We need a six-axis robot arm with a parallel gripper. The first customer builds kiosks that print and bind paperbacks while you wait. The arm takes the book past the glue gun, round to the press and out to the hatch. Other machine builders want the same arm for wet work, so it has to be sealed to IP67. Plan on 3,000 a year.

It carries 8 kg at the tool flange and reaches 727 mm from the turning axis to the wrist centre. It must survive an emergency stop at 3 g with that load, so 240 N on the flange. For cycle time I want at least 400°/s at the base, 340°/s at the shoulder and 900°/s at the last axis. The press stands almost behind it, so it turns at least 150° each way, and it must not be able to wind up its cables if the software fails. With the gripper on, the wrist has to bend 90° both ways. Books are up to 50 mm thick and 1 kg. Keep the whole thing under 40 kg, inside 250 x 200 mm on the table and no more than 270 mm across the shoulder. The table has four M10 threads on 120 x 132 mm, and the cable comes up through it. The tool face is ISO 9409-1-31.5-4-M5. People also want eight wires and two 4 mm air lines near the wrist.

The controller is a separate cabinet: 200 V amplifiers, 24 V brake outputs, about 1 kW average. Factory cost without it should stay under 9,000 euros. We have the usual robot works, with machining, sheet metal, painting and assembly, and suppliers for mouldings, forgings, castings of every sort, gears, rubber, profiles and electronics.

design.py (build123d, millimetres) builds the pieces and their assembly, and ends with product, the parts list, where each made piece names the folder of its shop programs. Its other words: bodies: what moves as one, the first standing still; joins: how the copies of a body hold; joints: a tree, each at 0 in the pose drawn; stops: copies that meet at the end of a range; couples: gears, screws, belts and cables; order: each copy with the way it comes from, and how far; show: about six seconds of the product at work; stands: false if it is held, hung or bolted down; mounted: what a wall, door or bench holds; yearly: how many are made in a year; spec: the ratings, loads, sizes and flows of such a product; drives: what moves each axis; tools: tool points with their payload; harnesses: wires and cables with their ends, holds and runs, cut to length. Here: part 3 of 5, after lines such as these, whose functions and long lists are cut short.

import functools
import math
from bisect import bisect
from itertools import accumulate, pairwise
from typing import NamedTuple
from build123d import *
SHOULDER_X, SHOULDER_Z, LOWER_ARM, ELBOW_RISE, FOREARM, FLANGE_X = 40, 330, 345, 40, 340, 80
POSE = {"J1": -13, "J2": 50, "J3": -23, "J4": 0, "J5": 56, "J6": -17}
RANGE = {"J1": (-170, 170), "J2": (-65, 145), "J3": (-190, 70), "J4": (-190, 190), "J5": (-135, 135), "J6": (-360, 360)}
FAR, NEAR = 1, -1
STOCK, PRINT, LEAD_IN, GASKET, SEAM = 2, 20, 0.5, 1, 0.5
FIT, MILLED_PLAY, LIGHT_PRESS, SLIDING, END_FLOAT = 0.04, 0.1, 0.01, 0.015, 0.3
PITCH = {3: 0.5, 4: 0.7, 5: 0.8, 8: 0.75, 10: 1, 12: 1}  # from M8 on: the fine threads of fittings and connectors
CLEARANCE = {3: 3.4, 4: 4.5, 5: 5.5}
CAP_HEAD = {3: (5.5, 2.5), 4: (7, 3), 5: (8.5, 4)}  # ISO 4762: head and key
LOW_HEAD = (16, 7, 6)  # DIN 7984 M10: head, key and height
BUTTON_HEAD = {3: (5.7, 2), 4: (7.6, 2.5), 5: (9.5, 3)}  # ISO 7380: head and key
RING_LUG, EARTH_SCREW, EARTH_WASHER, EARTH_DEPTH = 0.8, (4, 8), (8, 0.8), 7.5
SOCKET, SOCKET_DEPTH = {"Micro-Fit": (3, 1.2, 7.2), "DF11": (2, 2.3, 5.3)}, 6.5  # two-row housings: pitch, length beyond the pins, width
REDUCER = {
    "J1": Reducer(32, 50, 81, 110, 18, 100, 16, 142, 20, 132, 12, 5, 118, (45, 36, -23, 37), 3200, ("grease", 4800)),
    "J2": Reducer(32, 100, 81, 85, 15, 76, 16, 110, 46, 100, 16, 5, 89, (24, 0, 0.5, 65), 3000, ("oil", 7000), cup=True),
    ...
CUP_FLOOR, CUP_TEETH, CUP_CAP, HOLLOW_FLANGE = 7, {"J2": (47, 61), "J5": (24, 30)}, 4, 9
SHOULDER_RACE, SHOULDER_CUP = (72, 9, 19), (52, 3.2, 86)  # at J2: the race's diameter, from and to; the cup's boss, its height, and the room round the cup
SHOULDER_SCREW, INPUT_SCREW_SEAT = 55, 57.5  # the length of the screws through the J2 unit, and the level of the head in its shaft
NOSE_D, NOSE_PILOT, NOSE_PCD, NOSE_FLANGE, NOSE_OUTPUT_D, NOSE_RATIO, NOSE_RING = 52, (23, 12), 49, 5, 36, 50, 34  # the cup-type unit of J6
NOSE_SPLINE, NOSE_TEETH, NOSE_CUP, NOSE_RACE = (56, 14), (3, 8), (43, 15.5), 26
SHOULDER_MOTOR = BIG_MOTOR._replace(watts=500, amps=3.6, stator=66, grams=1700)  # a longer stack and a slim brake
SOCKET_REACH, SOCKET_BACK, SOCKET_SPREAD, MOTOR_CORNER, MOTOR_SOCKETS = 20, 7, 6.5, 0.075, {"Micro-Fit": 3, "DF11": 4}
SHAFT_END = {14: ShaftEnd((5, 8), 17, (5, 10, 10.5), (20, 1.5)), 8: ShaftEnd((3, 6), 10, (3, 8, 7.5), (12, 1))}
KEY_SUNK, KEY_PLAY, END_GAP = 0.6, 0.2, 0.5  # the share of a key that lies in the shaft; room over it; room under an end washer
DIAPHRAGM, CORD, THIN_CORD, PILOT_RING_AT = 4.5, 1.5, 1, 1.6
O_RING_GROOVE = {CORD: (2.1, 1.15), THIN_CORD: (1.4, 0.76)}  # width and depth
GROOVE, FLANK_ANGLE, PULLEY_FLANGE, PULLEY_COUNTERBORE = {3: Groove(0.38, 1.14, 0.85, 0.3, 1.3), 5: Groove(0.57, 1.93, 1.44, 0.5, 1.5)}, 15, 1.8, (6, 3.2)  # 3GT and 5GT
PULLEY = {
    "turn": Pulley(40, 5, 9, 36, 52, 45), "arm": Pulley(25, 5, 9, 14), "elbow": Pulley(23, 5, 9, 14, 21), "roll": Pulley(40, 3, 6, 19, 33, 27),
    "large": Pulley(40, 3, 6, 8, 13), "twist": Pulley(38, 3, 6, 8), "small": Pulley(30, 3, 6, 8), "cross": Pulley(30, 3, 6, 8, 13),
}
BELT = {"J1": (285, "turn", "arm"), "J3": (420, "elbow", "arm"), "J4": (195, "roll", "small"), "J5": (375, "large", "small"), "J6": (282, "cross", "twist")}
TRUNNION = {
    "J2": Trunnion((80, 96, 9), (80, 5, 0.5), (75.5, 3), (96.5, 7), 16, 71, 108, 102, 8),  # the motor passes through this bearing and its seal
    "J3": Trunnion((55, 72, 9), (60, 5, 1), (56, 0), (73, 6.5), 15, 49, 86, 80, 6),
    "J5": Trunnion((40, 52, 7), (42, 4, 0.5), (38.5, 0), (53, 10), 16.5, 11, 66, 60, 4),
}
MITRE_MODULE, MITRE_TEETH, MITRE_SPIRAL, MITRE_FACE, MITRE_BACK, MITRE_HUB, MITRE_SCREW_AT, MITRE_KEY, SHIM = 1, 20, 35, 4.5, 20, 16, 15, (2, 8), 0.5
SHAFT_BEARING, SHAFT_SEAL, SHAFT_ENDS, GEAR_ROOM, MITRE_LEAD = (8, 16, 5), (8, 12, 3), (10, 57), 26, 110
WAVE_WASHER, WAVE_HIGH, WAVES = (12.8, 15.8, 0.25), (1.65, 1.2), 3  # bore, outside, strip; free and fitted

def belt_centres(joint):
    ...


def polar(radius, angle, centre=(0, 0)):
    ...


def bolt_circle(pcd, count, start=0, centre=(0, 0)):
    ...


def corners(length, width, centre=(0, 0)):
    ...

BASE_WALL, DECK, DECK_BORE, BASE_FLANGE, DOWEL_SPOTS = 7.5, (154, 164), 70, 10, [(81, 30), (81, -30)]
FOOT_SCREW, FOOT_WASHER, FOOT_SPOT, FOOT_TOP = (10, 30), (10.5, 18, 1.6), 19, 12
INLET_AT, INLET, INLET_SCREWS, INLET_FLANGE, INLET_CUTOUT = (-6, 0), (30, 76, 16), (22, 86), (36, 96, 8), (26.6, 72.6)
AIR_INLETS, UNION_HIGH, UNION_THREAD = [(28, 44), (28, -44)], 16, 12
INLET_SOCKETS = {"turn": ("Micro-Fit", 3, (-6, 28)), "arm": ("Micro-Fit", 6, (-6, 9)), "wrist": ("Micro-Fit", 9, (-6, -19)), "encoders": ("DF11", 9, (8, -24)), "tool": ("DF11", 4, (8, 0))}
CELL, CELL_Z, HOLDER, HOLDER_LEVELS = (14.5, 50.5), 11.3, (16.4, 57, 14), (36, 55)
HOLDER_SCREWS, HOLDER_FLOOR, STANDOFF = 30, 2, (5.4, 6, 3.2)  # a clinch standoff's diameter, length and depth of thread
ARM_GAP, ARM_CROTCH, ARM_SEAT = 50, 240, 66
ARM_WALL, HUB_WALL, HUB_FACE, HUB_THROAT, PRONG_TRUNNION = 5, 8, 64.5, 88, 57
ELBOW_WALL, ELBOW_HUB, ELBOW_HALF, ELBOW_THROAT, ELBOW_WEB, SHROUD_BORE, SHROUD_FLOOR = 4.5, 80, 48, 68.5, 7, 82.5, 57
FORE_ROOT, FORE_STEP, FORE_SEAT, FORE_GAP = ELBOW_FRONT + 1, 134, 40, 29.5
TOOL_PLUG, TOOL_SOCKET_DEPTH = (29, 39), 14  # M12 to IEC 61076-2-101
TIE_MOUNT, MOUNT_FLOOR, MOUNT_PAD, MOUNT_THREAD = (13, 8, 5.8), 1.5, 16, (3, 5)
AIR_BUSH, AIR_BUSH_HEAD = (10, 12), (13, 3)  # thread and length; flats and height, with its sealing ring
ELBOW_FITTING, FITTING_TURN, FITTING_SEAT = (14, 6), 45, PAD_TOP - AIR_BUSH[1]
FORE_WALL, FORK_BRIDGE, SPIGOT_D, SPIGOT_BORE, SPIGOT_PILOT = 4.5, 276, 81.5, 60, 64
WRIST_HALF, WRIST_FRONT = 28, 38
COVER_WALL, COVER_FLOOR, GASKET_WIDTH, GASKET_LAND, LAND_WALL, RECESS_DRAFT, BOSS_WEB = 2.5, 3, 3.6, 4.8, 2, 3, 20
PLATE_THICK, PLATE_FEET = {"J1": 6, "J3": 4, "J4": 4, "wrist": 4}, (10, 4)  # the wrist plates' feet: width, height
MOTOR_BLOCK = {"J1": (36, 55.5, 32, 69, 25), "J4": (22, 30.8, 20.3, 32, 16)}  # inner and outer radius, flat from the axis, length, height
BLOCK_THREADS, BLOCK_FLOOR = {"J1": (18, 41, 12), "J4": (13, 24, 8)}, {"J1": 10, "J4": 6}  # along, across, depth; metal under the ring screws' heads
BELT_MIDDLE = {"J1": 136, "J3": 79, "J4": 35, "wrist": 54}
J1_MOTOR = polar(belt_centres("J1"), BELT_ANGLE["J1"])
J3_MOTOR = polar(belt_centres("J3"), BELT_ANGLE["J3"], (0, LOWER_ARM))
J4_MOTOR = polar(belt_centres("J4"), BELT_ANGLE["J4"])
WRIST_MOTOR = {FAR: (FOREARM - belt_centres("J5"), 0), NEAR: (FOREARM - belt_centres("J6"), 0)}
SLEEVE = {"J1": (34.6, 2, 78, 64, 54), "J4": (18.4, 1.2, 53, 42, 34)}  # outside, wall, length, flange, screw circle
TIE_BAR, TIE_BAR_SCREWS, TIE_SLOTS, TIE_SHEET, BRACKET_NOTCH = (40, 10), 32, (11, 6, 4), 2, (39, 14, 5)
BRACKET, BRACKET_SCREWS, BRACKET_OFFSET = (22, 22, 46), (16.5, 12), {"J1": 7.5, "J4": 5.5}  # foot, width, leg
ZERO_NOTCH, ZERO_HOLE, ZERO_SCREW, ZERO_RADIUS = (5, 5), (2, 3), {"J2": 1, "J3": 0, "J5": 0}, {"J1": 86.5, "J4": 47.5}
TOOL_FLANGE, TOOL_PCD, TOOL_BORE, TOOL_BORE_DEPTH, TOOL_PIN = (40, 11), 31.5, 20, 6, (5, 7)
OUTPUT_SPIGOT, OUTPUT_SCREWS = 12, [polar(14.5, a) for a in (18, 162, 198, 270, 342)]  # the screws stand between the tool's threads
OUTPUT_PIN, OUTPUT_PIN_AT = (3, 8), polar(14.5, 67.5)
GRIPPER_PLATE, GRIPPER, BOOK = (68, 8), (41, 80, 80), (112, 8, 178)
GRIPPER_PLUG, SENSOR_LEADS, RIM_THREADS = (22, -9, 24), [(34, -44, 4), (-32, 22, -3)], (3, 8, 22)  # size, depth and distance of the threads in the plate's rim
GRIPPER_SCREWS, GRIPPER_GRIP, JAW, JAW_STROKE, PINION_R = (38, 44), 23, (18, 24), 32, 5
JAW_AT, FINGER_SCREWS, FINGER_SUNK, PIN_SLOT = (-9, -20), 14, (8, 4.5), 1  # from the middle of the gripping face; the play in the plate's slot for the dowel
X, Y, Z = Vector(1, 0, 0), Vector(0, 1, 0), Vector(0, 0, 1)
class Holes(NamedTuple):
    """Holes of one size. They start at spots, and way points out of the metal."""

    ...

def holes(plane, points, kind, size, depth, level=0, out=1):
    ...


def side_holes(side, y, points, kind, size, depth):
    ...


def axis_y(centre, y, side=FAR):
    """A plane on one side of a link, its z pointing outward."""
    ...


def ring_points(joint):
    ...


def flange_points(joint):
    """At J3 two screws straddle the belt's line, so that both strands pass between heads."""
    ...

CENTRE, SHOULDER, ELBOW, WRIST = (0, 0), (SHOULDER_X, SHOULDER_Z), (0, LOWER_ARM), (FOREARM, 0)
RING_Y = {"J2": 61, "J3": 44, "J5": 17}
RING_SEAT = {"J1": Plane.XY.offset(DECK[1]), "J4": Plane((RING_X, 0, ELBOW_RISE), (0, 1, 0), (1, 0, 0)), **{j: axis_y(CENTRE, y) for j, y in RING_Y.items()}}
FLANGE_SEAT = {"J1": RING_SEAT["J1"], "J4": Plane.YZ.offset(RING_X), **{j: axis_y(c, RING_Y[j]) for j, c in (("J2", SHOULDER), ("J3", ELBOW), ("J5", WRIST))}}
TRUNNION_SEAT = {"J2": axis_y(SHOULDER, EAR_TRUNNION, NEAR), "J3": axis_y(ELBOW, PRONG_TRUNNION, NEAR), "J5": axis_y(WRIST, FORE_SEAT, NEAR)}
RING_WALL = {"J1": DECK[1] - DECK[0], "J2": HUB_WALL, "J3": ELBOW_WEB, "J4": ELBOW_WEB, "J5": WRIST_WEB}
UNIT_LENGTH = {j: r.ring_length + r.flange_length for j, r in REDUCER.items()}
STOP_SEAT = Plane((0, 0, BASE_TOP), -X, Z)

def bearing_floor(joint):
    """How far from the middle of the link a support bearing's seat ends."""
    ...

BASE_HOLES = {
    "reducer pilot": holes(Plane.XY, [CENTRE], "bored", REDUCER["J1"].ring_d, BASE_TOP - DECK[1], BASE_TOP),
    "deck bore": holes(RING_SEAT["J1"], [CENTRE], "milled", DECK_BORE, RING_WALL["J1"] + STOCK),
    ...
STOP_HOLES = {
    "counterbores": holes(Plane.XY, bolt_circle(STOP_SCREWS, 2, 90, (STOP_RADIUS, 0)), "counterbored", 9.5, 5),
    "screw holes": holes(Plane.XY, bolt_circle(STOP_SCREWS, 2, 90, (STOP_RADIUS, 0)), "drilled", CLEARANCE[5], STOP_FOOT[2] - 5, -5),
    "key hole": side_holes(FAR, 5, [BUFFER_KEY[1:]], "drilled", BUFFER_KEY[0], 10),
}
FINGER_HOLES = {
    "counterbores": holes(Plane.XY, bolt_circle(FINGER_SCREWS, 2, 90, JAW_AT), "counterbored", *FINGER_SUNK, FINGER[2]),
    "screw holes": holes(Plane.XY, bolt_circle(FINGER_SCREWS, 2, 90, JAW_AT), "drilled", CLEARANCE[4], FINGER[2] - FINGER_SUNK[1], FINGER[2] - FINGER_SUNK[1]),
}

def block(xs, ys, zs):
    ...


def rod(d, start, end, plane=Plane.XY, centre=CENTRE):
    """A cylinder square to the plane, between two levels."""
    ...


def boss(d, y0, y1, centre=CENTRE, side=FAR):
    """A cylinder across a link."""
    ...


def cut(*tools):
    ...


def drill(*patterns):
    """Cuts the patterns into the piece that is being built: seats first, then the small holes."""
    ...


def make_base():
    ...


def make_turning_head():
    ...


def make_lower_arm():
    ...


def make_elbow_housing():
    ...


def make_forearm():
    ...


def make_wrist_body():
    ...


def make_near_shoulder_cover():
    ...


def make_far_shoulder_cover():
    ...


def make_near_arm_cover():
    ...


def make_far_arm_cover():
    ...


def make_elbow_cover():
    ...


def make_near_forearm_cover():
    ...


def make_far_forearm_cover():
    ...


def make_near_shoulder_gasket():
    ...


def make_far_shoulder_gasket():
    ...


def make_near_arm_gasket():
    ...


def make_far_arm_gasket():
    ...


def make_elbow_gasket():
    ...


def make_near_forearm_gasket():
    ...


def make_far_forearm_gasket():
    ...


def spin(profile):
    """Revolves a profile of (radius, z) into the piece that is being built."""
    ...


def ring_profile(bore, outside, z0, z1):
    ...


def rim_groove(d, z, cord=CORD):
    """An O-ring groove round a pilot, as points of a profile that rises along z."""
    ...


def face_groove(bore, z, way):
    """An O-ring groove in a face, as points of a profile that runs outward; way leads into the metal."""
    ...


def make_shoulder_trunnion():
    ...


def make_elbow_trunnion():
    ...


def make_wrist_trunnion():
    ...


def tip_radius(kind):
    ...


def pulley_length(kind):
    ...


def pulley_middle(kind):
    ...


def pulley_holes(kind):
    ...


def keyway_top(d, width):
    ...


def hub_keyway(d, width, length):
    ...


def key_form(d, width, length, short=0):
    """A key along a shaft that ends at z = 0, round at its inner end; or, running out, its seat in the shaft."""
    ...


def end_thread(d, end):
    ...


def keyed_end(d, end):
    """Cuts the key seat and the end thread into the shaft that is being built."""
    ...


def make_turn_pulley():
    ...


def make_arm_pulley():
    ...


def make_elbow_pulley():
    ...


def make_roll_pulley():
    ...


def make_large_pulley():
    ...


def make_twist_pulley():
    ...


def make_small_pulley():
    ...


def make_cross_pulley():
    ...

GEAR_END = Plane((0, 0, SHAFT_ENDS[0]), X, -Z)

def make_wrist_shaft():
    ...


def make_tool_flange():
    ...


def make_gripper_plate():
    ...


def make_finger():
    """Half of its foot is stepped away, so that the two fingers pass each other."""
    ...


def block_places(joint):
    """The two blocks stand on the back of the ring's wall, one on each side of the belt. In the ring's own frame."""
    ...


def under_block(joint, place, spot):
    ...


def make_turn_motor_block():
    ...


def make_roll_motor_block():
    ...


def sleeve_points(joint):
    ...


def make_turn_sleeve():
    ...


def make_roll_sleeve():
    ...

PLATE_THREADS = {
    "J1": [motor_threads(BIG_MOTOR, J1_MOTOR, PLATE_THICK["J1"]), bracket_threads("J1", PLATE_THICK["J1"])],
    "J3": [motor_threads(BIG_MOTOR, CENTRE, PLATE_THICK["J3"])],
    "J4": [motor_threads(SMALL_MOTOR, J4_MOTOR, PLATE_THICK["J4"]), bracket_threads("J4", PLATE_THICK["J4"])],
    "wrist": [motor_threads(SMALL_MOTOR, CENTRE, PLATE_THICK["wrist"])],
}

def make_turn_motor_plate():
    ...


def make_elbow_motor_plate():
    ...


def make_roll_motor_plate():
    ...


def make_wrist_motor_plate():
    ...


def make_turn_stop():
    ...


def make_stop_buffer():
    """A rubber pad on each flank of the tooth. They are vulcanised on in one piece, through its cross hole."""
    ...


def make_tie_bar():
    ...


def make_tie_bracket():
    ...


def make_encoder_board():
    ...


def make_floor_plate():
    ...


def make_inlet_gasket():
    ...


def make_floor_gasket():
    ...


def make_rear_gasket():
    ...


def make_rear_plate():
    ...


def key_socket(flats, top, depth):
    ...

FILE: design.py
def hexagon(flats, z0, z1):
    with BuildSketch(Plane.XY.offset(z0)) as outline:
        RegularPolygon(flats / 2, 6, major_radius=False)
    extrude(outline.sketch, z1 - z0)


def shank(d, length):
    return [(0, -length), (0.38 * d, -length), (d / 2, 0.12 * d - length), (d / 2, 0)]


def screw(kind, d, length):
    """ISO 4762 cap screw, ISO 7380 button screw or ISO 4026 set screw."""
    with BuildPart() as part:
        if kind == "Cap":
            head, key = CAP_HEAD[d]
            spin([*shank(d, length), (head / 2, 0), (head / 2, 0.9 * d), (0.45 * head, d), (0, d)])
            key_socket(key, d, 0.55 * d)
        elif kind == "Button":
            (head, key), high = BUTTON_HEAD[d], 0.55 * d
            with BuildSketch(Plane.XZ):
                with BuildLine():
                    Polyline((0.62 * key, high), (0, high), *shank(d, length), (head / 2, 0), (head / 2, 0.15 * high))
                    RadiusArc((0.62 * key, high), (head / 2, 0.15 * high), 0.6 * head)
                make_face()
            revolve(axis=Axis.Z)
            key_socket(key, high, 0.6 * high)
        else:
            spin([*shank(d, length), (0, 0)])
            key_socket(d / 2, 0, 0.5 * d)
    return part.part


def foot_screw():
    # The length that lies in the table is left off
    (head, key, high), r, table = LOW_HEAD, FOOT_SCREW[0] / 2, -FOOT_TOP - FOOT_WASHER[2]
    with BuildPart() as part:
        spin([(0, table), (r, table), (r, 0), (head / 2, 0), (head / 2, high - LEAD_IN), (head / 2 - LEAD_IN, high), (0, high)])
        key_socket(key, high, 0.75 * high)
    return part.part


def earth_screw():
    (d, length), (washer, thick) = EARTH_SCREW, EARTH_WASHER
    with BuildPart() as part:
        add([screw("Button", d, length), rod(washer, -thick, 0)])
    return part.part


def dowel(d, length):
    r, c = d / 2, d / 10
    return plain([(0, 0), (r - c, 0), (r, c), (r, length - c), (r - c, length), (0, length)])


def plain(profile, *patterns):
    with BuildPart() as part:
        spin(profile)
        drill(*patterns)
    return part.part


def lip_seal(bore, outside, width):
    r, rim = bore / 2, outside / 2
    lip, case = min(1.6, 0.55 * (rim - r)), min(1.2, 0.3 * (rim - r))
    return plain([(r + 0.8, 0), (r + lip, 0), (r + lip, width - case), (rim - case, width - case), (rim - case, 0), (rim, 0), (rim, width), (r + 0.4, width), (r + 0.6, 2.2), (r, 1.4), (r, 0.8)])


def wave_washer():
    bore, outside, strip = WAVE_WASHER
    rise = (WAVE_HIGH[0] - strip) / 2
    rims = [Edge.make_spline([Vector(*polar(d / 2, a), rise * (1 - math.cos(math.radians(WAVES * a)))) for a in range(0, 360, 10)], periodic=True) for d in (bore, outside)]
    with BuildPart() as part:
        add(Solid.extrude(Face.make_surface_from_curves(*rims), strip * Z))
    return part.part


def o_ring(bore, cord):
    with BuildPart() as part:
        Torus((bore + cord) / 2, cord / 2)
    return part.part


def ring_threads(joint):
    unit = REDUCER[joint]
    return holes(Plane.XY, ring_points(joint), "tapped through", unit.screw, CUP_FLOOR - 0.5 if unit.cup else 2 * unit.screw + 2.5, 0, -1)


def flange_holes(joint):
    return holes(Plane.XY, flange_points(joint), "drilled", CLEARANCE[REDUCER[joint].screw], REDUCER[joint].flange_length, UNIT_LENGTH[joint])


def sleeve_threads(joint):
    return holes(Plane.XY, sleeve_points(joint) if joint in SLEEVE else [], "tapped through", 3, DIAPHRAGM, UNIT_LENGTH[joint])


def circular_spline(joint):
    unit = REDUCER[joint]
    r, teeth, bore, top = unit.ring_d / 2 - 0.01, unit.teeth_d / 2, unit.shaft[0] / 2 + 0.02, unit.ring_length - 1
    return plain([(bore, 0), (r - 0.3, 0), (r, 0.3), *rim_groove(2 * r, PILOT_RING_AT, THIN_CORD), (r, top), (teeth, top), (teeth, 2.5), (bore, 2.5)], ring_threads(joint))


def inner_race(joint):
    unit = REDUCER[joint]
    r, z0, z1 = unit.ring_d / 2 - 0.02, unit.ring_length - 1, UNIT_LENGTH[joint] - DIAPHRAGM - 0.5
    middle = (unit.ring_length + UNIT_LENGTH[joint] - DIAPHRAGM) / 2
    return plain([(unit.teeth_d / 2 + 1, z0), (r, z0), (r, middle - 2), (r + 2, middle), (r, middle + 2), (r, z1), (unit.teeth_d / 2 + 1, z1)])


def outer_race(joint):
    unit = REDUCER[joint]
    r, rim, z0, z1 = unit.ring_d / 2 + 0.02, unit.flange_d / 2 - 0.01, unit.ring_length, UNIT_LENGTH[joint] - DIAPHRAGM
    middle = (z0 + z1) / 2
    groove = [] if joint in SLEEVE else face_groove(unit.face_ring, z0, 1)
    return plain([(r, z0), *groove, (rim - 0.3, z0), (rim, z0 + 0.3), (rim, z1), (r, z1), (r, middle + 2), (r + 2, middle), (r, middle - 2)], flange_holes(joint))


def flexspline(joint):
    unit, top = REDUCER[joint], UNIT_LENGTH[joint]
    r, rim, bore, under = unit.teeth_d / 2 - 0.05, unit.flange_d / 2 - 0.01, unit.shaft[0] / 2 + 0.02, top - DIAPHRAGM
    pilot = ring_profile(SPIGOT_BORE, SPIGOT_PILOT - FIT / 2, top, top + 2.5)
    collar = [*pilot[1:], pilot[0]] if joint == "J4" else []
    groove = face_groove(unit.face_ring, top, -1)[::-1] if joint in SLEEVE else []
    return plain([(r - 0.7, 3), (r, 3), (r, under), (rim, under), (rim, top - 0.3), (rim - 0.3, top), *groove, *collar, (bore, top), (bore, under), (r - 0.7, under)],
                 flange_holes(joint), sleeve_threads(joint))


def cup_flexspline(joint):
    """The cup, on the output hub that surrounds it."""
    unit = REDUCER[joint]
    r, room, cup, top = unit.ring_d / 2 - 0.01, unit.teeth_d / 2 + 1, unit.teeth_d / 2 - 0.05, unit.ring_length - 1
    return plain([(0, 0), (r - 0.3, 0), (r, 0.3), *rim_groove(2 * r, PILOT_RING_AT, THIN_CORD), (r, top), (room, top), (room, CUP_FLOOR),
                  (cup, CUP_FLOOR), (cup, CUP_TEETH[joint][1]), (cup - 0.7, CUP_TEETH[joint][1]), (cup - 0.7, CUP_FLOOR), (0, CUP_FLOOR)], ring_threads(joint))


def cup_circular_spline(joint):
    """The circular spline, with the cap that holds the input bearing."""
    unit, top = REDUCER[joint], UNIT_LENGTH[joint]
    teeth, rim, cap, bore, roof = unit.teeth_d / 2, unit.flange_d / 2 - 0.01, unit.ring_d / 2, unit.shaft[0] / 2 + 0.02, CUP_TEETH[joint][1] + 0.5
    return plain([(teeth, top - DIAPHRAGM), (rim, top - DIAPHRAGM), (rim, top), (cap, top), (cap, top + CUP_CAP), (bore, top + CUP_CAP), (bore, roof), (teeth, roof)], flange_holes(joint))


def shoulder_raceway(play):
    d, low, high = SHOULDER_RACE
    r, middle = d / 2 + play, (low + high) / 2
    return [(r, middle - 2), (r + 2, middle), (r, middle + 2), (r, high)]


def shoulder_inner_race(joint):
    """The output hub, which carries the lower arm."""
    unit, race, neck = REDUCER[joint], shoulder_raceway(-0.02), SHOULDER_RACE[1] - SEAM
    r, bore = unit.ring_d / 2 - 0.01, unit.shaft[0] / 2 + 0.02
    return plain([(bore, 0), (r - 0.3, 0), (r, 0.3), *rim_groove(2 * r, PILOT_RING_AT, THIN_CORD), (r, neck), (race[0][0], neck), *race, (bore, race[-1][1])], ring_threads(joint))


def shoulder_outer_race(joint):
    """The housing round the cup. Its bearing reaches into the ear."""
    unit, race, (_, low, high), top = REDUCER[joint], shoulder_raceway(0.02), SHOULDER_RACE, CUP_TEETH[joint][0]
    r, rim, room, seat = unit.ring_d / 2, unit.flange_d / 2 - 0.01, SHOULDER_CUP[2] / 2, unit.ring_length
    return plain([(race[0][0], low), (r - LEAD_IN, low), (r, low + LEAD_IN), (r, seat), *face_groove(unit.face_ring, seat, 1), (rim - 0.3, seat), (rim, seat + 0.3),
                  (rim, top), (room, top), (room, high), *race[::-1]], flange_holes(joint))


def shoulder_flexspline(joint):
    unit, (boss_d, boss_high, _), foot, top = REDUCER[joint], SHOULDER_CUP, SHOULDER_RACE[2], CUP_TEETH[joint][1]
    cup, bore, floor = unit.teeth_d / 2 - 0.05, unit.shaft[0] / 2 + 1, foot + boss_high
    return plain([(bore, foot), (boss_d / 2, foot), (boss_d / 2, floor - 0.7), (cup, floor - 0.7), (cup, top), (cup - 0.7, top), (cup - 0.7, floor), (bore, floor)])


def shoulder_circular_spline(joint):
    """The circular spline, with the cap that holds the input bearing."""
    unit, (foot, top) = REDUCER[joint], CUP_TEETH[joint]
    teeth, rim, cap, bore = unit.teeth_d / 2, unit.flange_d / 2 - 0.01, unit.face_ring / 2, unit.shaft[0] / 2 + 0.02
    return plain([(teeth, foot), (rim, foot), (rim, top - LEAD_IN), (rim - LEAD_IN, top), (cap, top), (cap, top + CUP_CAP), (bore, top + CUP_CAP), (bore, top + 0.5), (teeth, top + 0.5)],
                 flange_holes(joint))


HUB_SOCKET = SHOULDER_MOTOR.shaft[1] - HUB_WALL


def input_threads(joint):
    """The threads that hold a unit's pulley."""
    wheel, (_, _, start, shoulder) = PULLEY[BELT[joint][1]], REDUCER[joint].shaft
    if wheel.pcd:
        return holes(Plane.XY, bolt_circle(wheel.pcd, 4), "tapped through", 3, HOLLOW_FLANGE - 1.5, start, -1)
    return end_thread(wheel.bore, shoulder + pulley_length(BELT[joint][1]) - PULLEY_FLANGE - END_GAP)


def wave_generator(joint):
    unit = REDUCER[joint]
    (d, bore, z0, z1), cam, (low, high) = unit.shaft, unit.teeth_d / 2 - 0.8, CUP_TEETH[joint] if unit.cup else (3, unit.ring_length - 1)
    with BuildPart() as part:
        spin([(bore / 2, z0), (d / 2, z0), (d / 2, low), (cam, low), (cam, high), (d / 2, high), (d / 2, z1), (bore / 2, z1)])
        if joint == "J2":
            seat = SHOULDER_MOTOR.shaft[0]
            cut(rod(seat, 0, HUB_SOCKET), Rot(0, 0, 180) * hub_keyway(seat, SHAFT_END[seat].key[0], HUB_SOCKET), rod(CLEARANCE[5], 0, z1), rod(CAP_HEAD[5][0] + 1.5, INPUT_SCREW_SEAT, z1))
        elif bore:
            spin(ring_profile(bore, PULLEY[BELT[joint][1]].recess - FIT / 2, z0, z0 + HOLLOW_FLANGE))
            drill(input_threads(joint))
        else:
            seat, end = PULLEY[BELT[joint][1]].bore, input_threads(joint).spots[0].Z
            add(rod(seat, z1, end))
            keyed_end(seat, end)
    return part.part


NOSE_LENGTH = FLANGE_X - TOOL_FLANGE[1] - WRIST_FRONT
NOSE_GRIP = NOSE_SPLINE[1] + NOSE_FLANGE
NOSE_HOLES = holes(Plane.XY, bolt_circle(NOSE_PCD, 6, 30), "drilled", CLEARANCE[3], NOSE_GRIP, NOSE_GRIP)
OUTPUT_THREADS = holes(Plane.XY, OUTPUT_SCREWS, "tapped through", 3, 6.5, NOSE_LENGTH)


def nose_circular_spline():
    r, pilot, top = NOSE_SPLINE[0] / 2, NOSE_PILOT[0] / 2 - 0.01, NOSE_SPLINE[1]
    bore, room, floor = SHAFT_END[SHAFT_BEARING[0]].shoulder_d / 2 + 0.02, NOSE_CUP[0] / 2 + 0.02, NOSE_TEETH[0] - 0.5
    return plain([(bore, -NOSE_PILOT[1]), (pilot - 1, -NOSE_PILOT[1]), (pilot, 1 - NOSE_PILOT[1]), (pilot, 0), *face_groove(NOSE_RING, 0, 1), (r, 0), (r, top),
                  (room, top), (room, floor), (bore, floor)], NOSE_HOLES)


def nose_outer_race():
    r, room, foot, top = NOSE_D / 2, NOSE_OUTPUT_D / 2 + 0.02, NOSE_SPLINE[1], NOSE_LENGTH - 0.5
    cup, roof = NOSE_CUP[0] / 2 + 0.02, NOSE_CUP[1] + 0.5
    with BuildPart() as part:
        spin([(room, roof), (cup, roof), (cup, foot), (r + 1, foot), (r + 1, NOSE_GRIP - 1), (r, NOSE_GRIP), (r, top), (room, top),
              (room, NOSE_RACE + 1), (room + 1, NOSE_RACE), (room, NOSE_RACE - 1)])
        with BuildSketch(Plane.XY.offset(NOSE_GRIP)):
            with PolarLocations(NOSE_PCD / 2 + 3, 6, 30):
                SlotCenterToCenter(6, 6)
        extrude(amount=NOSE_LENGTH, mode=Mode.SUBTRACT)
        drill(NOSE_HOLES, holes(Plane.XY, [(r, 0)], "milled", *ZERO_NOTCH, top))
    return part.part


def nose_flexspline():
    r, spigot, cup, floor = NOSE_OUTPUT_D / 2 - 0.02, OUTPUT_SPIGOT / 2 - 0.01, NOSE_CUP[0] / 2 - 0.02, NOSE_CUP[1]
    return plain([(0, floor - 0.7), (cup - 0.7, floor - 0.7), (cup - 0.7, NOSE_TEETH[0]), (cup, NOSE_TEETH[0]), (cup, floor), (r, floor),
                  (r, NOSE_RACE - 1), (r + 1, NOSE_RACE), (r, NOSE_RACE + 1), (r, NOSE_LENGTH), (spigot, NOSE_LENGTH), (spigot, NOSE_LENGTH + 3), (0, NOSE_LENGTH + 3)],
                 OUTPUT_THREADS, holes(Plane.XY, [OUTPUT_PIN_AT], "drilled", OUTPUT_PIN[0] + FIT, OUTPUT_PIN[1] / 2 + END_GAP, NOSE_LENGTH))


def nose_wave_generator():
    """Its shoulder and a shim set the mitre gear's distance from the apex."""
    d, cam, (low, high) = SHAFT_BEARING[0], NOSE_CUP[0] / 2 - 0.8, NOSE_TEETH
    end, shoulder, collar = SHAFT_ENDS[0] - WRIST_FRONT, MITRE_BACK + SHIM - WRIST_FRONT, SHAFT_END[d].shoulder_d / 2
    with BuildPart() as part:
        spin([(0, end), (d / 2, end), (d / 2, shoulder), (collar, shoulder), (collar, low), (cam, low), (cam, high), (0, high)])
        cut(GEAR_END.offset(WRIST_FRONT) * key_form(d, *MITRE_KEY))
    return part.part


def socket_size(family, columns):
    pitch, ends, width = SOCKET[family]
    return columns * pitch + ends, width


def motor_stator(motor):
    with BuildPart() as part:
        with BuildSketch() as frame:
            Rectangle(motor.square, motor.square)
            chamfer(frame.vertices(), MOTOR_CORNER * motor.square)
        extrude(amount=-motor.stator)
        with BuildSketch(Plane.XY.offset(-motor.flange)):
            with PolarLocations(motor.pcd / 2 + 5, 4, 45):
                SlotCenterToCenter(10, CAP_HEAD[motor.screw][0] + 1.5)
        extrude(amount=-motor.stator, mode=Mode.SUBTRACT)
        add(rod(motor.pilot[0] - 0.02, 0, motor.pilot[1]))
        cut(rod(motor.shaft[0] + 0.04, -motor.stator, -10), rod(SHAFT_END[motor.shaft[0]].shoulder_d + 0.04, -10, motor.pilot[1]), rod(motor.square / 2 + 1, 6 - motor.stator, -10))
        drill(holes(Plane.XY, bolt_circle(motor.pcd, 4, 45), "drilled", CLEARANCE[motor.screw], motor.flange))
    return part.part


def motor_rotor(motor):
    (d, length, shoulder), r = motor.shaft, motor.square / 4
    collar = SHAFT_END[d].shoulder_d / 2
    with BuildPart() as part:
        spin([(0, 1 - motor.brake), (d / 2, 1 - motor.brake), (d / 2, 6.3 - motor.stator), (r, 6.3 - motor.stator), (r, -10.3), (collar, -10.3), (collar, shoulder),
              (d / 2, shoulder), (d / 2, length - 0.3), (d / 2 - 0.3, length), (0, length)])
        keyed_end(d, length)
    return part.part


def motor_brake(motor):
    r = motor.square / 2 - 2
    return plain([(motor.shaft[0] / 2 + 0.5, -motor.brake), (r - 1, -motor.brake), (r, 1 - motor.brake), (r, -motor.stator), (motor.shaft[0] / 2 + 0.5, -motor.stator)])


def motor_encoder(motor):
    """The encoder's cap, with the sockets for power and for the encoder on its +x side."""
    with BuildPart() as part:
        add(rod(motor.cap_d, -motor.encoder, -motor.brake))
        fillet(part.edges().sort_by(Axis.Z)[0], 4)
        add(block((0, SOCKET_REACH), (-2 * SOCKET_SPREAD, 2 * SOCKET_SPREAD), (-motor.brake - SOCKET_BACK - 5, -motor.brake)))
        with BuildSketch(Plane.YZ.offset(SOCKET_REACH)):
            for way, family in ((-1, "Micro-Fit"), (1, "DF11")):
                with Locations((way * SOCKET_SPREAD, -motor.brake - SOCKET_BACK)):
                    Rectangle(*socket_size(family, MOTOR_SOCKETS[family]))
        extrude(amount=-SOCKET_DEPTH, mode=Mode.SUBTRACT)
    return part.part


def mitre_gear(hand):
    """Spiral teeth of 20 degrees, laid out on the back cone; the apex is the origin. hand is 1 for right and -1 for left."""
    m, pitch_r, c = MITRE_MODULE, MITRE_MODULE * MITRE_TEETH / 2, math.sqrt(0.5)
    cone = pitch_r / c
    toe, base_r = 1 - MITRE_FACE / cone, cone * math.cos(math.radians(20))

    def flank(r, side, scale):
        roll = [math.tan(a) - a for a in (math.acos(min(base_r / r, 1)), math.radians(20))]
        half = (math.pi * m / 4 + 0.06) / cone + roll[0] - roll[1]
        up = r * math.cos(half) - cone
        straight = Vector(pitch_r + up * c, side * r * math.sin(half), pitch_r - up * c) * scale
        return straight.rotate(Axis.Z, hand * math.degrees(math.tan(math.radians(MITRE_SPIRAL)) / c * math.log(straight.length / cone)))

    def gap(scale):
        left, right = ([flank(r, side, scale) for r in (cone - 1.25 * m, base_r, cone + 0.2 * m, cone + 1.2 * m)] for side in (1, -1))
        lines = [Edge.make_line(*ends) for ends in (left[:2], right[:2], (left[0], right[0]), (left[3], right[3]))]
        return Wire([*lines, Edge.make_three_point_arc(*left[1:]), Edge.make_three_point_arc(*right[1:])])

    tip, root, bore = (pitch_r + m * c, pitch_r - m * c), (pitch_r - 2 * m * c, pitch_r + 2 * m * c), SHAFT_BEARING[0] / 2
    with BuildPart() as part:
        spin([(bore, root[1] * toe), (root[0] * toe, root[1] * toe), (tip[0] * toe, tip[1] * toe), tip, (MITRE_HUB / 2, 2 * pitch_r - MITRE_HUB / 2), (MITRE_HUB / 2, MITRE_BACK), (bore, MITRE_BACK)])
        with PolarLocations(0, MITRE_TEETH):
            cut(Solid.make_loft([gap(scale) for scale in (0.62, 0.72, 0.83, 0.94, 1.06)]))
        cut(hub_keyway(SHAFT_BEARING[0], MITRE_KEY[0], MITRE_BACK))
        drill(MITRE_THREAD)
    return part.part


MITRE_THREAD = Holes([Vector(MITRE_HUB / 2, 0, MITRE_SCREW_AT)], Vector(1, 0, 0), "tapped through", 3, 4.5)
INLET_THREADS = holes(Plane.XY, corners(*INLET_SCREWS), "tapped", 3, 6, 0, -1)
GRIPPER_SOCKET = side_holes(NEAR, GRIPPER[2] / 2 - 1, [GRIPPER_PLUG], "tapped through", 5, 6)
JAW_TOP, JAW_INNER = GRIPPER[0] + 3, BOOK[1] / 2
JAW_THREADS = holes(Plane.XY, [(JAW_INNER + spot.X, spot.Y) for spot in FINGER_HOLES["screw holes"].spots], "tapped through", 4, 8, JAW_TOP)


def inlet():
    with BuildPart() as part:
        for size, z0, z1 in ((INLET_FLANGE[:2], 0, INLET_FLANGE[2]), (INLET[:2], 0, INLET[2]), ((INLET[0] - 4, INLET[1] - 4), -7, 0)):
            with BuildSketch(Plane.XY.offset(z0)):
                RectangleRounded(*size, 3)
            extrude(amount=z1 - z0)
        with BuildSketch(Plane.XY.offset(-7)):
            RectangleRounded(INLET[0] - 7, INLET[1] - 7, 2)
        extrude(amount=12, mode=Mode.SUBTRACT)
        with BuildSketch(Plane.XY.offset(INLET[2])):
            for family, columns, spot in INLET_SOCKETS.values():
                with Locations(spot):
                    Rectangle(*socket_size(family, columns), rotation=90)
        extrude(amount=-SOCKET_DEPTH, mode=Mode.SUBTRACT)
        drill(INLET_THREADS)
    return part.part


def cell_holder():
    with BuildPart() as part:
        Box(*HOLDER, align=(Align.CENTER, Align.CENTER, Align.MIN))
        cut(boss(CELL[0], -CELL[1] / 2, CELL[1] / 2, (0, CELL_Z)))
        for spot in bolt_circle(HOLDER_SCREWS, 2, 90):
            cut(rod(BUTTON_HEAD[3][0] + 0.3, HOLDER_FLOOR, CELL_Z, centre=spot), rod(CLEARANCE[3], 0, CELL_Z, centre=spot))
    return part.part


def clinch_standoff():
    # Its hexagon head is pressed flush, and the sheet flows into the groove under it; it is drawn as a collar 0.1 over the hole
    d, length, depth = STANDOFF
    return plain([(0, -length), (d / 2 + 0.05, -length), (d / 2 + 0.05, 1.5 - length), (d / 2, 1.5 - length), (d / 2, 0), (1.5, 0), (1.5, -depth), (0, -depth - 0.5)])


def air_union():
    with BuildPart() as part:
        hexagon(11, 0, 5)
        add([rod(8, -UNION_THREAD, 0), rod(9, 5, UNION_HIGH)])
        cut(rod(2.5, -UNION_THREAD, UNION_HIGH))
    return part.part


def air_bush():
    (d, length), (flats, high) = AIR_BUSH, AIR_BUSH_HEAD
    with BuildPart() as part:
        hexagon(flats, 0, high)
        spin([(0, -length), (d / 2 - LEAD_IN, -length), (d / 2, LEAD_IN - length), (d / 2, 0), (0, 0)])
        cut(rod(5, -length, high))
    return part.part


def air_elbow():
    with BuildPart() as part:
        add([rod(5, 0, 4), rod(9, -11, 0), rod(8, -ELBOW_FITTING[0], 0, Plane.YZ, (0, -ELBOW_FITTING[1]))])
        cut(rod(2.5, -8, 4), rod(2.4, -ELBOW_FITTING[0], 0, Plane.YZ, (0, -ELBOW_FITTING[1])))
    return part.part


def sealing_plug():
    with BuildPart() as part:
        spin([*shank(5, 5), (5, 0), (5, 2.5), (4.5, 3), (0, 3)])
        key_socket(2.5, 3, 2.5)
    return part.part


def tool_socket():
    with BuildPart() as part:
        spin([(0, -TOOL_SOCKET_DEPTH), (4.5, -TOOL_SOCKET_DEPTH), (4.5, -9), (6, -9), (6, 10), (0, 10)])
        hexagon(14, 0, 2.5)
    return part.part


def tool_plug():
    reach, high = TOOL_PLUG
    with BuildPart() as part:
        spin([(6, 4), (7, 4), (7, 13), (6, 14), (6, 16), (7, 17), (7, 26), (6, 27), (6, high - 7), (7, high - 6), (7, high + 5), (6, high + 6), (0, high + 6), (0, 10), (6, 10)])
        add([rod(11, 0, reach - 10, Plane.YZ, (0, high)), rod(9, 0, reach, Plane.YZ, (0, high))])
    return part.part


def tie_mount():
    """A saddle with a screw in its middle. The tie passes along x, over the screw's head."""
    length, width, high = TIE_MOUNT
    with BuildPart() as part:
        Box(length, width, high, align=(Align.CENTER, Align.CENTER, Align.MIN))
        cut(block((-length, length), (-1.5, 1.5), (high - 2.5, high - 1.2)), rod(BUTTON_HEAD[3][0] + 0.3, MOUNT_FLOOR, high), rod(3.2, 0, high))
    return part.part


def jaw_slide(x0, x1, play=0):
    """The T section of a jaw between two places along its way; with play, its track."""
    high, y, half = GRIPPER[0], JAW_AT[1], JAW[1] / 2 + play
    return [block((x0, x1), (y - half - 2, y + half + 2), (high - 10 - play, high - 6 + play)), block((x0, x1), (y - half, y + half), (high - 6, JAW_TOP))]

def gripper_body():
    """Its jaws run along y, in two tracks side by side."""
    (high, width, depth), shut = GRIPPER, JAW_AT[0] - JAW[0] / 2
    with BuildPart() as part:
        Box(width, depth, high, align=(Align.CENTER, Align.CENTER, Align.MIN))
        chamfer(part.edges(), 1)
        add(block((GRIPPER_PLUG[0] - 6, GRIPPER_PLUG[0] + 6), (1 - depth / 2, 8 - depth / 2), (GRIPPER_PLUG[1] - 4, 0)))
        with Locations(*SENSOR_LEADS):  # the loops of its own sensor leads
            Torus(7, 1.2, rotation=(0, 90, 0))
        for track in jaw_slide(shut, shut + JAW[0] + JAW_STROKE, 2 * SLIDING):
            cut(*(Rot(0, 0, angle) * track for angle in (90, -90)))
        cut(block((-PINION_R - 4.5, PINION_R + 4.5), (1.5 - depth / 2, depth / 2 - 1.5), (high - 14.5, high - 10)), rod(6.04, 2, high - 10))
        drill(holes(Plane.XY, corners(*GRIPPER_SCREWS), "counterbored", 7.6, high - GRIPPER_GRIP, high), holes(Plane.XY, corners(*GRIPPER_SCREWS), "drilled", CLEARANCE[4], high, high))
        drill(GRIPPER_SOCKET, *(holes(Plane.YZ, [(y, high * 0.6) for y in (-15, -7.5, 7.5, 15)], "drilled", 2.5, 4, side * width / 2, side) for side in (FAR, NEAR)))
        drill(side_holes(FAR, depth / 2, [(0, 4)], "drilled", 2.5, 4), holes(Plane.YZ, [(0, 4)], "drilled", 2.5, 4, -width / 2, -1))
    return part.part


def gripper_jaw():
    high, rack = GRIPPER[0], (-PINION_R - 4, -PINION_R)
    x0, x1 = (JAW_INNER + JAW_AT[0] + way * JAW[0] / 2 for way in (-1, 1))
    with BuildPart() as part:
        add(jaw_slide(x0, x1))
        add([block((x1 - JAW_STROKE - PINION_R, x1), rack, (high - 14, high - 10.5)), block((x0, x1), (rack[0], rack[0] + 1.5), (high - 14, high - 10))])
        drill(JAW_THREADS)
    return part.part


def gripper_pinion():
    high, r = GRIPPER[0], PINION_R - 0.05
    return plain([(0, 2.1), (3, 2.1), (3, high - 14.4), (r, high - 14.4), (r, high - 10.1), (0, high - 10.1)])


def gripper_plug():
    return plain([*shank(5, 5), (3.5, 0), (3.5, 5), (4, 5), (4, 14), (2.5, GRIPPER_PLUG[2]), (0, GRIPPER_PLUG[2])])


def book():
    with BuildPart() as part:
        Box(BOOK[1], BOOK[2], BOOK[0], align=(Align.CENTER, Align.CENTER, Align.MIN))
    return part.part


# ================================================================ The pieces
BLUE = "#0b3a86 paint"
PIECES, MAKERS = {}, {}


def made(maker, material, finish):
    """Lists a made piece under the name of its function."""
    folder = maker.__name__.removeprefix("make_")
    name = folder.replace("_", " ").capitalize()
    PIECES[name], MAKERS[name] = {"folder": folder, "material": material, "finish": finish}, maker


def bought(name, sold_as, maker, *sizes, **facts):
    PIECES[name], MAKERS[name] = {"bought": sold_as, **facts}, functools.partial(maker, *sizes)
    return name


def thread(d, start, end, male=True):
    return {"male": male, "d": d, "pitch": PITCH[d], "from": [0, 0, start], "to": [0, 0, end]}


def tapped(pattern):
    return [{"male": False, "d": pattern.size, "pitch": PITCH[pattern.size], "from": list(spot), "to": list(spot - pattern.way * pattern.depth)} for spot in pattern.spots]


for makers, material, finish in (
    ((make_base, make_turning_head, make_lower_arm, make_elbow_housing, make_forearm, make_wrist_body), "aluminium A356", BLUE),
    ((make_near_shoulder_cover, make_far_shoulder_cover, make_near_arm_cover, make_far_arm_cover, make_elbow_cover, make_near_forearm_cover, make_far_forearm_cover,
      make_floor_plate), "aluminium A380", BLUE),
    ((make_near_shoulder_gasket, make_far_shoulder_gasket, make_near_arm_gasket, make_far_arm_gasket, make_elbow_gasket, make_near_forearm_gasket, make_far_forearm_gasket,
      make_floor_gasket, make_rear_gasket), "foam", "black rubber"),
    ((make_inlet_gasket, make_stop_buffer), "rubber NBR", "black rubber"),
    ((make_turn_stop,), "wear steel 450 HB", "blackened steel"),
    ((make_shoulder_trunnion, make_elbow_trunnion, make_wrist_trunnion), "steel C45", "steel"),
    ((make_wrist_shaft, make_tool_flange), "steel C45", "blackened steel"),
    ((make_turn_pulley, make_arm_pulley, make_elbow_pulley, make_roll_pulley, make_large_pulley, make_twist_pulley, make_small_pulley, make_cross_pulley, make_gripper_plate, make_finger,
      make_turn_motor_block, make_roll_motor_block, make_turn_motor_plate, make_roll_motor_plate, make_wrist_motor_plate), "aluminium 6061-T6", "aluminium"),
    ((make_turn_sleeve, make_roll_sleeve), "acetal (POM)", "white plastic"),
    ((make_elbow_motor_plate,), "mild steel S235", "zinc steel"),
    ((make_tie_bar, make_tie_bracket), "steel DC01", "zinc steel"),
    ((make_rear_plate,), "steel DC01", BLUE),
    ((make_encoder_board,), "FR4", "green plastic"),
):
    for maker in makers:
        made(maker, material, finish)

# ================================================================ Where each copy sits, in the order of assembly
FRAME = {"base": Location()}
COPIES, JOINTS, JOINS, COUPLES, ORDER = {}, [], [], [], []


def point(body, *at):
    return [round(v, 3) for v in (FRAME[body] * Pos(Vector(*at))).position]


def heading(body, way):
    return [round(v, 6) for v in (FRAME[body] * Pos(Vector(way))).position - FRAME[body].position]


def hinge(name, on, moves, plane, **facts):
    FRAME.setdefault(moves, FRAME[on])
    JOINTS.append({"name": name, "type": "hinge", "on": on, "moves": moves, "at": point(on, plane.origin), "axis": heading(on, plane.z_dir), **facts})


NOSE_SEAT = Plane.YZ.offset(WRIST_FRONT)
for joint, on, moves, origin, plane in (
    ("J1", "base", "head", (0, 0, 0), RING_SEAT["J1"].offset(26)),
    ("J2", "head", "arm", (SHOULDER_X, 0, SHOULDER_Z), FLANGE_SEAT["J2"].offset(sum(SHOULDER_RACE[1:]) / 2)),
    ("J3", "arm", "elbow", (0, 0, LOWER_ARM), FLANGE_SEAT["J3"].offset(18)),
    ("J4", "elbow", "forearm", (0, 0, ELBOW_RISE), RING_SEAT["J4"].offset(18)),
    ("J5", "forearm", "wrist", (FOREARM, 0, 0), FLANGE_SEAT["J5"].offset(21)),
    ("J6", "wrist", "tool", (0, 0, 0), NOSE_SEAT.offset(NOSE_RACE)),
):
    FRAME[moves] = FRAME[on] * Location(origin, plane.z_dir, POSE[joint])
    hinge(joint, on, moves, plane, range=[end - POSE[joint] for end in RANGE[joint]])


def fit(piece, body, *places):
    """Places copies of a piece on a body, and gives their names."""
    names = []
    for place in places or (Location(),):
        names.append(f"{piece}-{sum(c[0] == piece for c in COPIES.values()) + 1}")
        COPIES[names[-1]] = (piece, body, FRAME[body] * (place.location if isinstance(place, Plane) else place))
    return names


def put(names, body, *moves):
    """A step of the order: the moves lead from the copies' place outward."""
    if len(moves) > 1:
        return {"put": names, "path": [heading(body, move) for move in moves]}
    return {"put": names, "from": heading(body, moves[0].normalized()), "travel": round(moves[0].length, 1)} if moves else {"put": names}


def group(name, steps, body, *moves):
    return [{"group": name, "steps": steps}, put([f"@{name}"], body, *moves)]


def screw_piece(kind, d, length):
    standard = {"Cap": "ISO4762", "Button": "ISO7380", "Set": "ISO4026"}[kind]
    return bought(f"{kind} screw M{d}x{length}", f"{standard} M{d}x{length}", screw, kind, d, length, finish="blackened steel")


def screws(length, body, pattern, grip, plane=Plane.XY, kind="Cap"):
    """Screws in the threads of a pattern, their heads lifted by the grip."""
    # Each takes medium thread locker, which also seals the threads that run through a fork; it is not drawn
    places = [plane.location * Plane(spot + pattern.way * grip, z_dir=pattern.way).location for spot in pattern.spots]
    return put(fit(screw_piece(kind, pattern.size, length), body, *places), body, Plane(places[0]).z_dir * (length + 2))


def from_behind(pattern):
    return pattern._replace(spots=[spot - pattern.way * pattern.depth for spot in pattern.spots], way=-pattern.way)


def earth_screws(body, pattern, plane=Plane.XY):
    """Each holds one ring lug on a bare, machined face, and goes in dry."""
    (d, length), lift = EARTH_SCREW, RING_LUG + EARTH_WASHER[1]
    piece = bought("Earth screw", f"earthing screw M{d} x {length} with captive toothed washer", earth_screw, material="steel", finish="zinc steel", threads=[thread(d, -EARTH_WASHER[1], -length)])
    places = [plane.location * Plane(spot + pattern.way * lift, z_dir=pattern.way).location for spot in pattern.spots]
    return put(fit(piece, body, *places), body, Plane(places[0]).z_dir * (length + 2))


def reducer(joint, ring_body, flange_body, motor_body):
    """The parts of a strain wave unit, and the hinge and ratio of its input."""
    unit, ring, flange = REDUCER[joint], (ring_body, RING_SEAT[joint]), (flange_body, FLANGE_SEAT[joint])
    seat, shaft = (RING_SEAT if motor_body == ring_body else FLANGE_SEAT)[joint], f"{joint} rotor" if joint == "J2" else f"{joint} input"
    sold_as = (f"strain wave reducer size {unit.size}, {unit.ratio}:1, {'cup' if unit.cup else 'hat'} type, flange {unit.flange_d}, with crossed roller bearing"
               f", input bearing{'' if joint == 'J2' else 's'} and lip seals, filled with {unit.filling[0]}, to {unit.filling[1]} rpm")
    hinge(shaft, motor_body, shaft, seat)
    (spline, flexing), threads = (flange, ring) if unit.cup else (ring, flange), tapped(ring_threads(joint))
    if joint == "J2":  # each part's maker, share of the mass, and threads
        parts = [(shoulder_circular_spline, 0.2, []), (shoulder_inner_race, 0.21, threads), (shoulder_outer_race, 0.32, []), (shoulder_flexspline, 0.04, []), (wave_generator, 0.23, [])]
    elif unit.cup:
        parts = [(cup_circular_spline, 0.27, []), (inner_race, 0.07, []), (outer_race, 0.16, []), (cup_flexspline, 0.35, threads), (wave_generator, 0.15, tapped(input_threads(joint)))]
    else:
        parts = [(circular_spline, 0.23, threads), (inner_race, 0.13, []), (outer_race, 0.18, []), (flexspline, 0.24, tapped(sleeve_threads(joint))), (wave_generator, 0.22, tapped(input_threads(joint)))]
    places, names = {"circular spline": spline, "inner race": ring, "outer race": flange, "flexspline": flexing, "wave generator": (shaft, seat)}, []
    for (part, place), (maker, share, threaded) in zip(places.items(), parts):
        names += fit(bought(f"{joint} {part}", sold_as, maker, joint, material="steel", finish="steel", grams=round(share * unit.grams), threads=threaded), *place)
    spline_held = spline[0] == motor_body
    ratio = (-unit.ratio if spline_held else unit.ratio + 1) * (-1 if joint == "J2" else 1)  # the J2 motor rides on the link that it moves
    COUPLES.append({"follows": shaft, "drive": joint, "ratio": ratio, "between": [names[4], names[3 if spline_held else 0]], "unit": True})
    return names


def sealing_ring(bore, cord, body, middle, way):
    piece = bought(f"O ring {bore:g}x{cord:g}".replace(".", "p"), f"ORING {bore:g}x{cord:g}", o_ring, bore, cord, material="rubber NBR")
    return put(fit(piece, body, middle), body, middle.z_dir * way * 50)


def unit_seals(joint, ring_body, flange_body):
    """One O-ring round the pilot of the ring, on the wet side of its screws, and one in the mounting face of the flange."""
    unit, sunk = REDUCER[joint], O_RING_GROOVE[CORD][1] - CORD / 2
    level, way = (UNIT_LENGTH[joint] - sunk, 1) if joint in SLEEVE else (unit.ring_length + sunk, -1)
    return [sealing_ring(unit.face_ring, CORD, flange_body, FLANGE_SEAT[joint].offset(level), way),
            sealing_ring(unit.ring_d - 1.5, THIN_CORD, ring_body, RING_SEAT[joint].offset(PILOT_RING_AT), -1)]


def sealed_trunnion(name, joint, body):
    (d, length), seat = TRUNNION[joint].pilot, TRUNNION_SEAT[joint]
    return [put(fit(name, body, seat), body), sealing_ring(d - 2.5, CORD, body, seat.offset(-length / 2), -1)]


def ring_screws(joint, body, length, in_blocks=False):
    """The screws of a ring that lie on its wall, or those that also hold the motor blocks."""
    threads, places = ring_threads(joint), block_places(joint) if joint in MOTOR_BLOCK else []
    spots = [s for k, s in enumerate(threads.spots) if (joint != "J2" or k % 4 != 2) and any(under_block(joint, place, s) for place in places) == in_blocks]
    return screws(length, body, threads._replace(spots=spots), RING_WALL[joint] + (BLOCK_FLOOR[joint] if in_blocks else 0), RING_SEAT[joint])


def motor_blocks(name, joint, body, length):
    seat = RING_SEAT[joint]
    return [put(fit(name, body, *(seat.location * place.location for place in block_places(joint))), body, seat.z_dir * -30), ring_screws(joint, body, length, True)]


def servomotor(joint, motor, body):
    """Stator, brake, encoder and rotor of a motor on its seat."""
    sold_as, rotor, names = f"AC servomotor 200 V {motor.watts} W {motor.amps} A, frame {motor.square}, 7000 rpm, with 24 V brake and absolute encoder", f"{joint} rotor", []
    if rotor not in FRAME:
        hinge(rotor, body, rotor, MOTOR_SEAT[joint])
    for part, maker, share, finish in (("stator", motor_stator, 0.52, "black paint"), ("brake", motor_brake, 0.25, "steel"), ("encoder", motor_encoder, 0.05, "black plastic"), ("rotor", motor_rotor, 0.18, "steel")):
        threads = tapped(end_thread(*motor.shaft[:2])) if part == "rotor" else []
        piece = bought(f"Motor {motor.watts} W {part}", sold_as, maker, motor, finish=finish, grams=round(share * motor.grams), threads=threads)
        names += fit(piece, rotor if part == "rotor" else body, MOTOR_SEAT[joint])
    MOTORS[joint] = (motor, body, names)
    return names


def key_in(d, sizes, body, shaft_end):
    """A key in its seat; the plane's z points off the shaft's end."""
    width, length = sizes
    piece = bought(f"Key {width}x{length}", f"parallel key {width} x {width} x {length}, DIN 6885 form AB", key_form, d, width, length, KEY_PLAY, material="steel", finish="steel")
    return put(fit(piece, body, shaft_end), body, shaft_end.x_dir * 5)


def pulley_on(kind, body, middle):
    """A pulley and what holds it. middle is the belt's plane; its z points off the shaft's end. The two flanges of a drive lie on opposite sides of the belt."""
    wheel, face = PULLEY[kind], middle.offset(pulley_length(kind) - pulley_middle(kind))
    flange_last = wheel.recess and not wheel.pcd
    plane = (Plane(middle.origin, middle.x_dir, -middle.z_dir) if flange_last else middle).offset(-pulley_middle(kind))
    PULLEYS[body] = fit(f"{kind.capitalize()} pulley", body, plane)
    slid_on = put(PULLEYS[body], body, middle.z_dir * 20)
    if wheel.pcd:
        return [slid_on, screws(12 if kind == "turn" else 10, body, pulley_holes(kind)["screw holes"]._replace(size=3), 0, plane)]
    key, _, (size, length, _), (outside, thick) = SHAFT_END[wheel.bore]
    washer = bought(f"End washer M{size}", f"large washer {size + 0.3} x {outside} x {thick}", plain, ring_profile(size + 0.3, outside, 0, thick), material="steel", finish="zinc steel")
    return [key_in(wheel.bore, key, body, face.offset(-END_GAP)), slid_on, put(fit(washer, body, face), body, middle.z_dir * 10),
            screws(length, body, end_thread(wheel.bore, 0), thick, face, "Button")]


def mitre_gear_on(name, body, apex):
    """Shim, key and gear. The shim is chosen to set the mesh, and the set screw bears on the key."""
    d, length = SHAFT_BEARING[0], 3
    place = apex.location * Pos(keyway_top(d, MITRE_KEY[0]) - KEY_PLAY + length, 0, MITRE_SCREW_AT) * Rot(0, 90, 0)
    return [put(fit("Gear shim", body, apex.offset(MITRE_BACK)), body, apex.z_dir * -15), key_in(d, MITRE_KEY, body, Plane(apex.location * GEAR_END.location)),
            put(fit(name, body, apex), body, apex.z_dir * -15), put(fit(screw_piece("Set", 3, length), body, place), body, apex.x_dir * 20)]


def belt_band(joint):
    _, first, second = BELT[joint]
    centres, radii = belt_centres(joint), (tip_radius(first), tip_radius(second))
    angle = math.degrees(math.acos((radii[0] - radii[1]) / centres))
    with BuildPart() as part:
        with BuildSketch():
            for back, mode in ((GROOVE[PULLEY[first].pitch].belt_back, Mode.ADD), (0, Mode.SUBTRACT)):
                a = [polar(radii[0] + back, t) for t in (angle, 180, -angle)]
                b = [polar(radii[1] + back, t, (centres, 0)) for t in (-angle, 0, angle)]
                with BuildLine():
                    ThreePointArc(*a)
                    Line(a[2], b[0])
                    ThreePointArc(*b)
                    Line(b[2], a[0])
                make_face(mode=mode)
        extrude(amount=PULLEY[first].belt / 2, both=True)
    return part.part


def belt(joint, body, middle, driven):
    (length, kind, _), toward = BELT[joint], MOTOR_SEAT[joint].origin - middle.origin
    piece = bought(f"{joint} belt", f"toothed belt {length}-{PULLEY[kind].pitch}GT-{PULLEY[kind].belt}", belt_band, joint, material="rubber CR", finish="black rubber")  # drawn without teeth
    names = fit(piece, body, Plane(middle.origin, toward - middle.z_dir * toward.dot(middle.z_dir), middle.z_dir))
    COUPLES.append({"follows": f"{joint} rotor", "drive": driven, "between": PULLEYS[f"{joint} rotor"] + PULLEYS[driven], "belt": names[0]})
    # Behind a plate it goes on first, and the motor's pulley enters its loop; in the open it is slipped over the flange
    return put(names, body, middle.z_dir * 30) if joint in SLEEVE else {"put": names, "in_place": "wound"}


def motor_module(joint, motor, body, plate, plate_seat, threads, belt_level):
    """A motor on its plate, with its pulley."""
    seat = MOTOR_SEAT[joint]
    return [put(fit(plate, body, plate_seat), body), put(servomotor(joint, motor, body), body, seat.z_dir * -30),
            screws(12 if joint == "J1" else 10, body, from_behind(threads[0]), motor.flange, plate_seat),
            *pulley_on(BELT[joint][2], f"{joint} rotor", seat.offset(belt_level - seat.origin.dot(seat.z_dir)))]


def ball_bearing(name, sold_as, sizes, split, plane, inner_body, outer_body, grams):
    """Both rings, on a plane of the outer ring's body."""
    (bore, outside, width), names = sizes, []
    balls = [(split / 2, width / 2 - 1.5), (split / 2 + 1.5, width / 2), (split / 2, width / 2 + 1.5)]
    for ring, body, seat in (("inner", inner_body, bore), ("outer", outer_body, outside)):
        profile = [(seat / 2, 0), (split / 2, 0), *balls, (split / 2, width), (seat / 2, width)]
        piece = bought(f"{name} {ring} ring", sold_as, plain, profile, material="steel", finish="steel", grams=grams // 2)
        names += fit(piece, body, FRAME[body].inverse() * FRAME[outer_body] * plane.location)
    return names


def support(joint, number, grams, fork_body, hub_body, hub):
    """The floating ball bearing opposite a reducer, a shim on its outer ring, and the seal with its lip outward. All go in through the fork's near bore."""
    t, seat = TRUNNION[joint], axis_y(CENTRE, bearing_floor(joint), NEAR)
    (bore, outside, width), thick = t.bearing, t.seal[2]
    rings = ball_bearing(f"{joint} bearing", f"ball bearing {number}-2RS C3 {bore} x {outside} x {width}", t.bearing, (bore + outside) / 2, seat, fork_body, hub_body, grams)
    piece = bought(f"{joint} seal shim", f"shim ring {outside - 5} x {outside} x {thick}", plain, ring_profile(outside - 5, outside - 0.2, 0, thick), material="steel", finish="steel")
    shim = fit(piece, hub_body, seat.offset(width))
    piece = bought(f"{joint} lip seal", f"radial shaft seal {t.seal[0]} x {outside} x {t.seal[1]} NBR", lip_seal, t.seal[0], outside, t.seal[1], material="rubber NBR", finish="black rubber")
    seal = fit(piece, hub_body, -seat.offset(width + thick + t.seal[1]))
    JOINS.extend([[rings[1], hub, "press"], [seal[0], hub, "press"]])
    return [put(names, fork_body, -60 * Y) for names in (rings, shim, seal)]


def tie_bar(name, body, threads):
    middle = (threads.spots[0] + threads.spots[1]) / 2
    TIES[name] = fit("Tie bar", body, Plane(middle, threads.spots[0] - middle, threads.way))
    return [put(TIES[name], body, threads.way * 30), screws(6, body, threads, TIE_SHEET, kind="Button")]


def tie_bracket(joint, body, plate_seat, toward):
    TIES[body] = fit("Tie bracket", body, Plane(plate_seat.origin + toward * BRACKET_OFFSET[joint], toward, -plate_seat.z_dir))
    return [put(TIES[body], body, plate_seat.z_dir * -30), screws(6, body, from_behind(PLATE_THREADS[joint][1]), TIE_SHEET, plate_seat, "Button")]


def tie_mounts(body, threads, turn=0):
    """Their names, and the steps that screw them on."""
    names = fit("Tie mount", body, *(Plane(spot, X, threads.way).location * Rot(0, 0, turn) for spot in threads.spots))
    return names, [put(names, body, threads.way * 20), screws(5, body, threads, MOUNT_FLOOR, kind="Button")]


def close(name, body, threads):
    """Gasket, cover and screws."""
    return [*(put(fit(f"{name} {piece}", body), body, threads.way * 60) for piece in ("gasket", "cover")), screws(10, body, threads, GASKET + COVER_FLOOR)]


MOTORS, PULLEYS, TIES = {}, {}, {}
J1_PLATE = Plane.XY.offset(DECK[0] - MOTOR_BLOCK["J1"][-1] - PLATE_THICK["J1"])
J4_PLATE = RING_SEAT["J4"].offset(-ELBOW_WEB - MOTOR_BLOCK["J4"][-1] - PLATE_THICK["J4"])
J3_PLATE = axis_y(J3_MOTOR, ARM_SEAT)
WRIST_PLATE = {side: axis_y(WRIST_MOTOR[side], FORE_SEAT + PLATE_FEET[1], side) for side in (FAR, NEAR)}
MOTOR_SEAT = {  # x points the way of the sockets
    "J1": Plane(J1_PLATE.from_local_coords(J1_MOTOR), Y, Z),
    "J2": Plane((0, RING_Y["J2"] - HUB_WALL, 0), -X, Y),
    "J3": Plane(J3_PLATE.origin, -X, Y),
    "J4": Plane(J4_PLATE.from_local_coords(J4_MOTOR), Z, X),
    "J5": Plane(WRIST_PLATE[FAR].origin, -Z, Y),
    "J6": Plane(WRIST_PLATE[NEAR].origin, -Z, -Y),
}

# ---- J1: the unit is bolted under the head, and both onto the deck from inside the base
J1_BELT = Plane((0, 0, BELT_MIDDLE["J1"]), X, -Z)
# The stop is a steel block, bolted into a pocket in the base's top. The head's cast lug meets its rubber pad face to face, 1 degree past each end of the range.
ORDER += [
    put(fit("Base", "base"), "base"),
    *group("turn stop", [put(fit("Turn stop", "base", STOP_SEAT), "base"), put(fit("Stop buffer", "base", STOP_SEAT), "base", 15 * Z)], "base", 30 * Z),
    screws(12, "base", BASE_HOLES["stop threads"], STOP_HOLES["screw holes"].depth),
]
JOINS += [["Stop buffer-1", "Turn stop-1", "overmould"]]
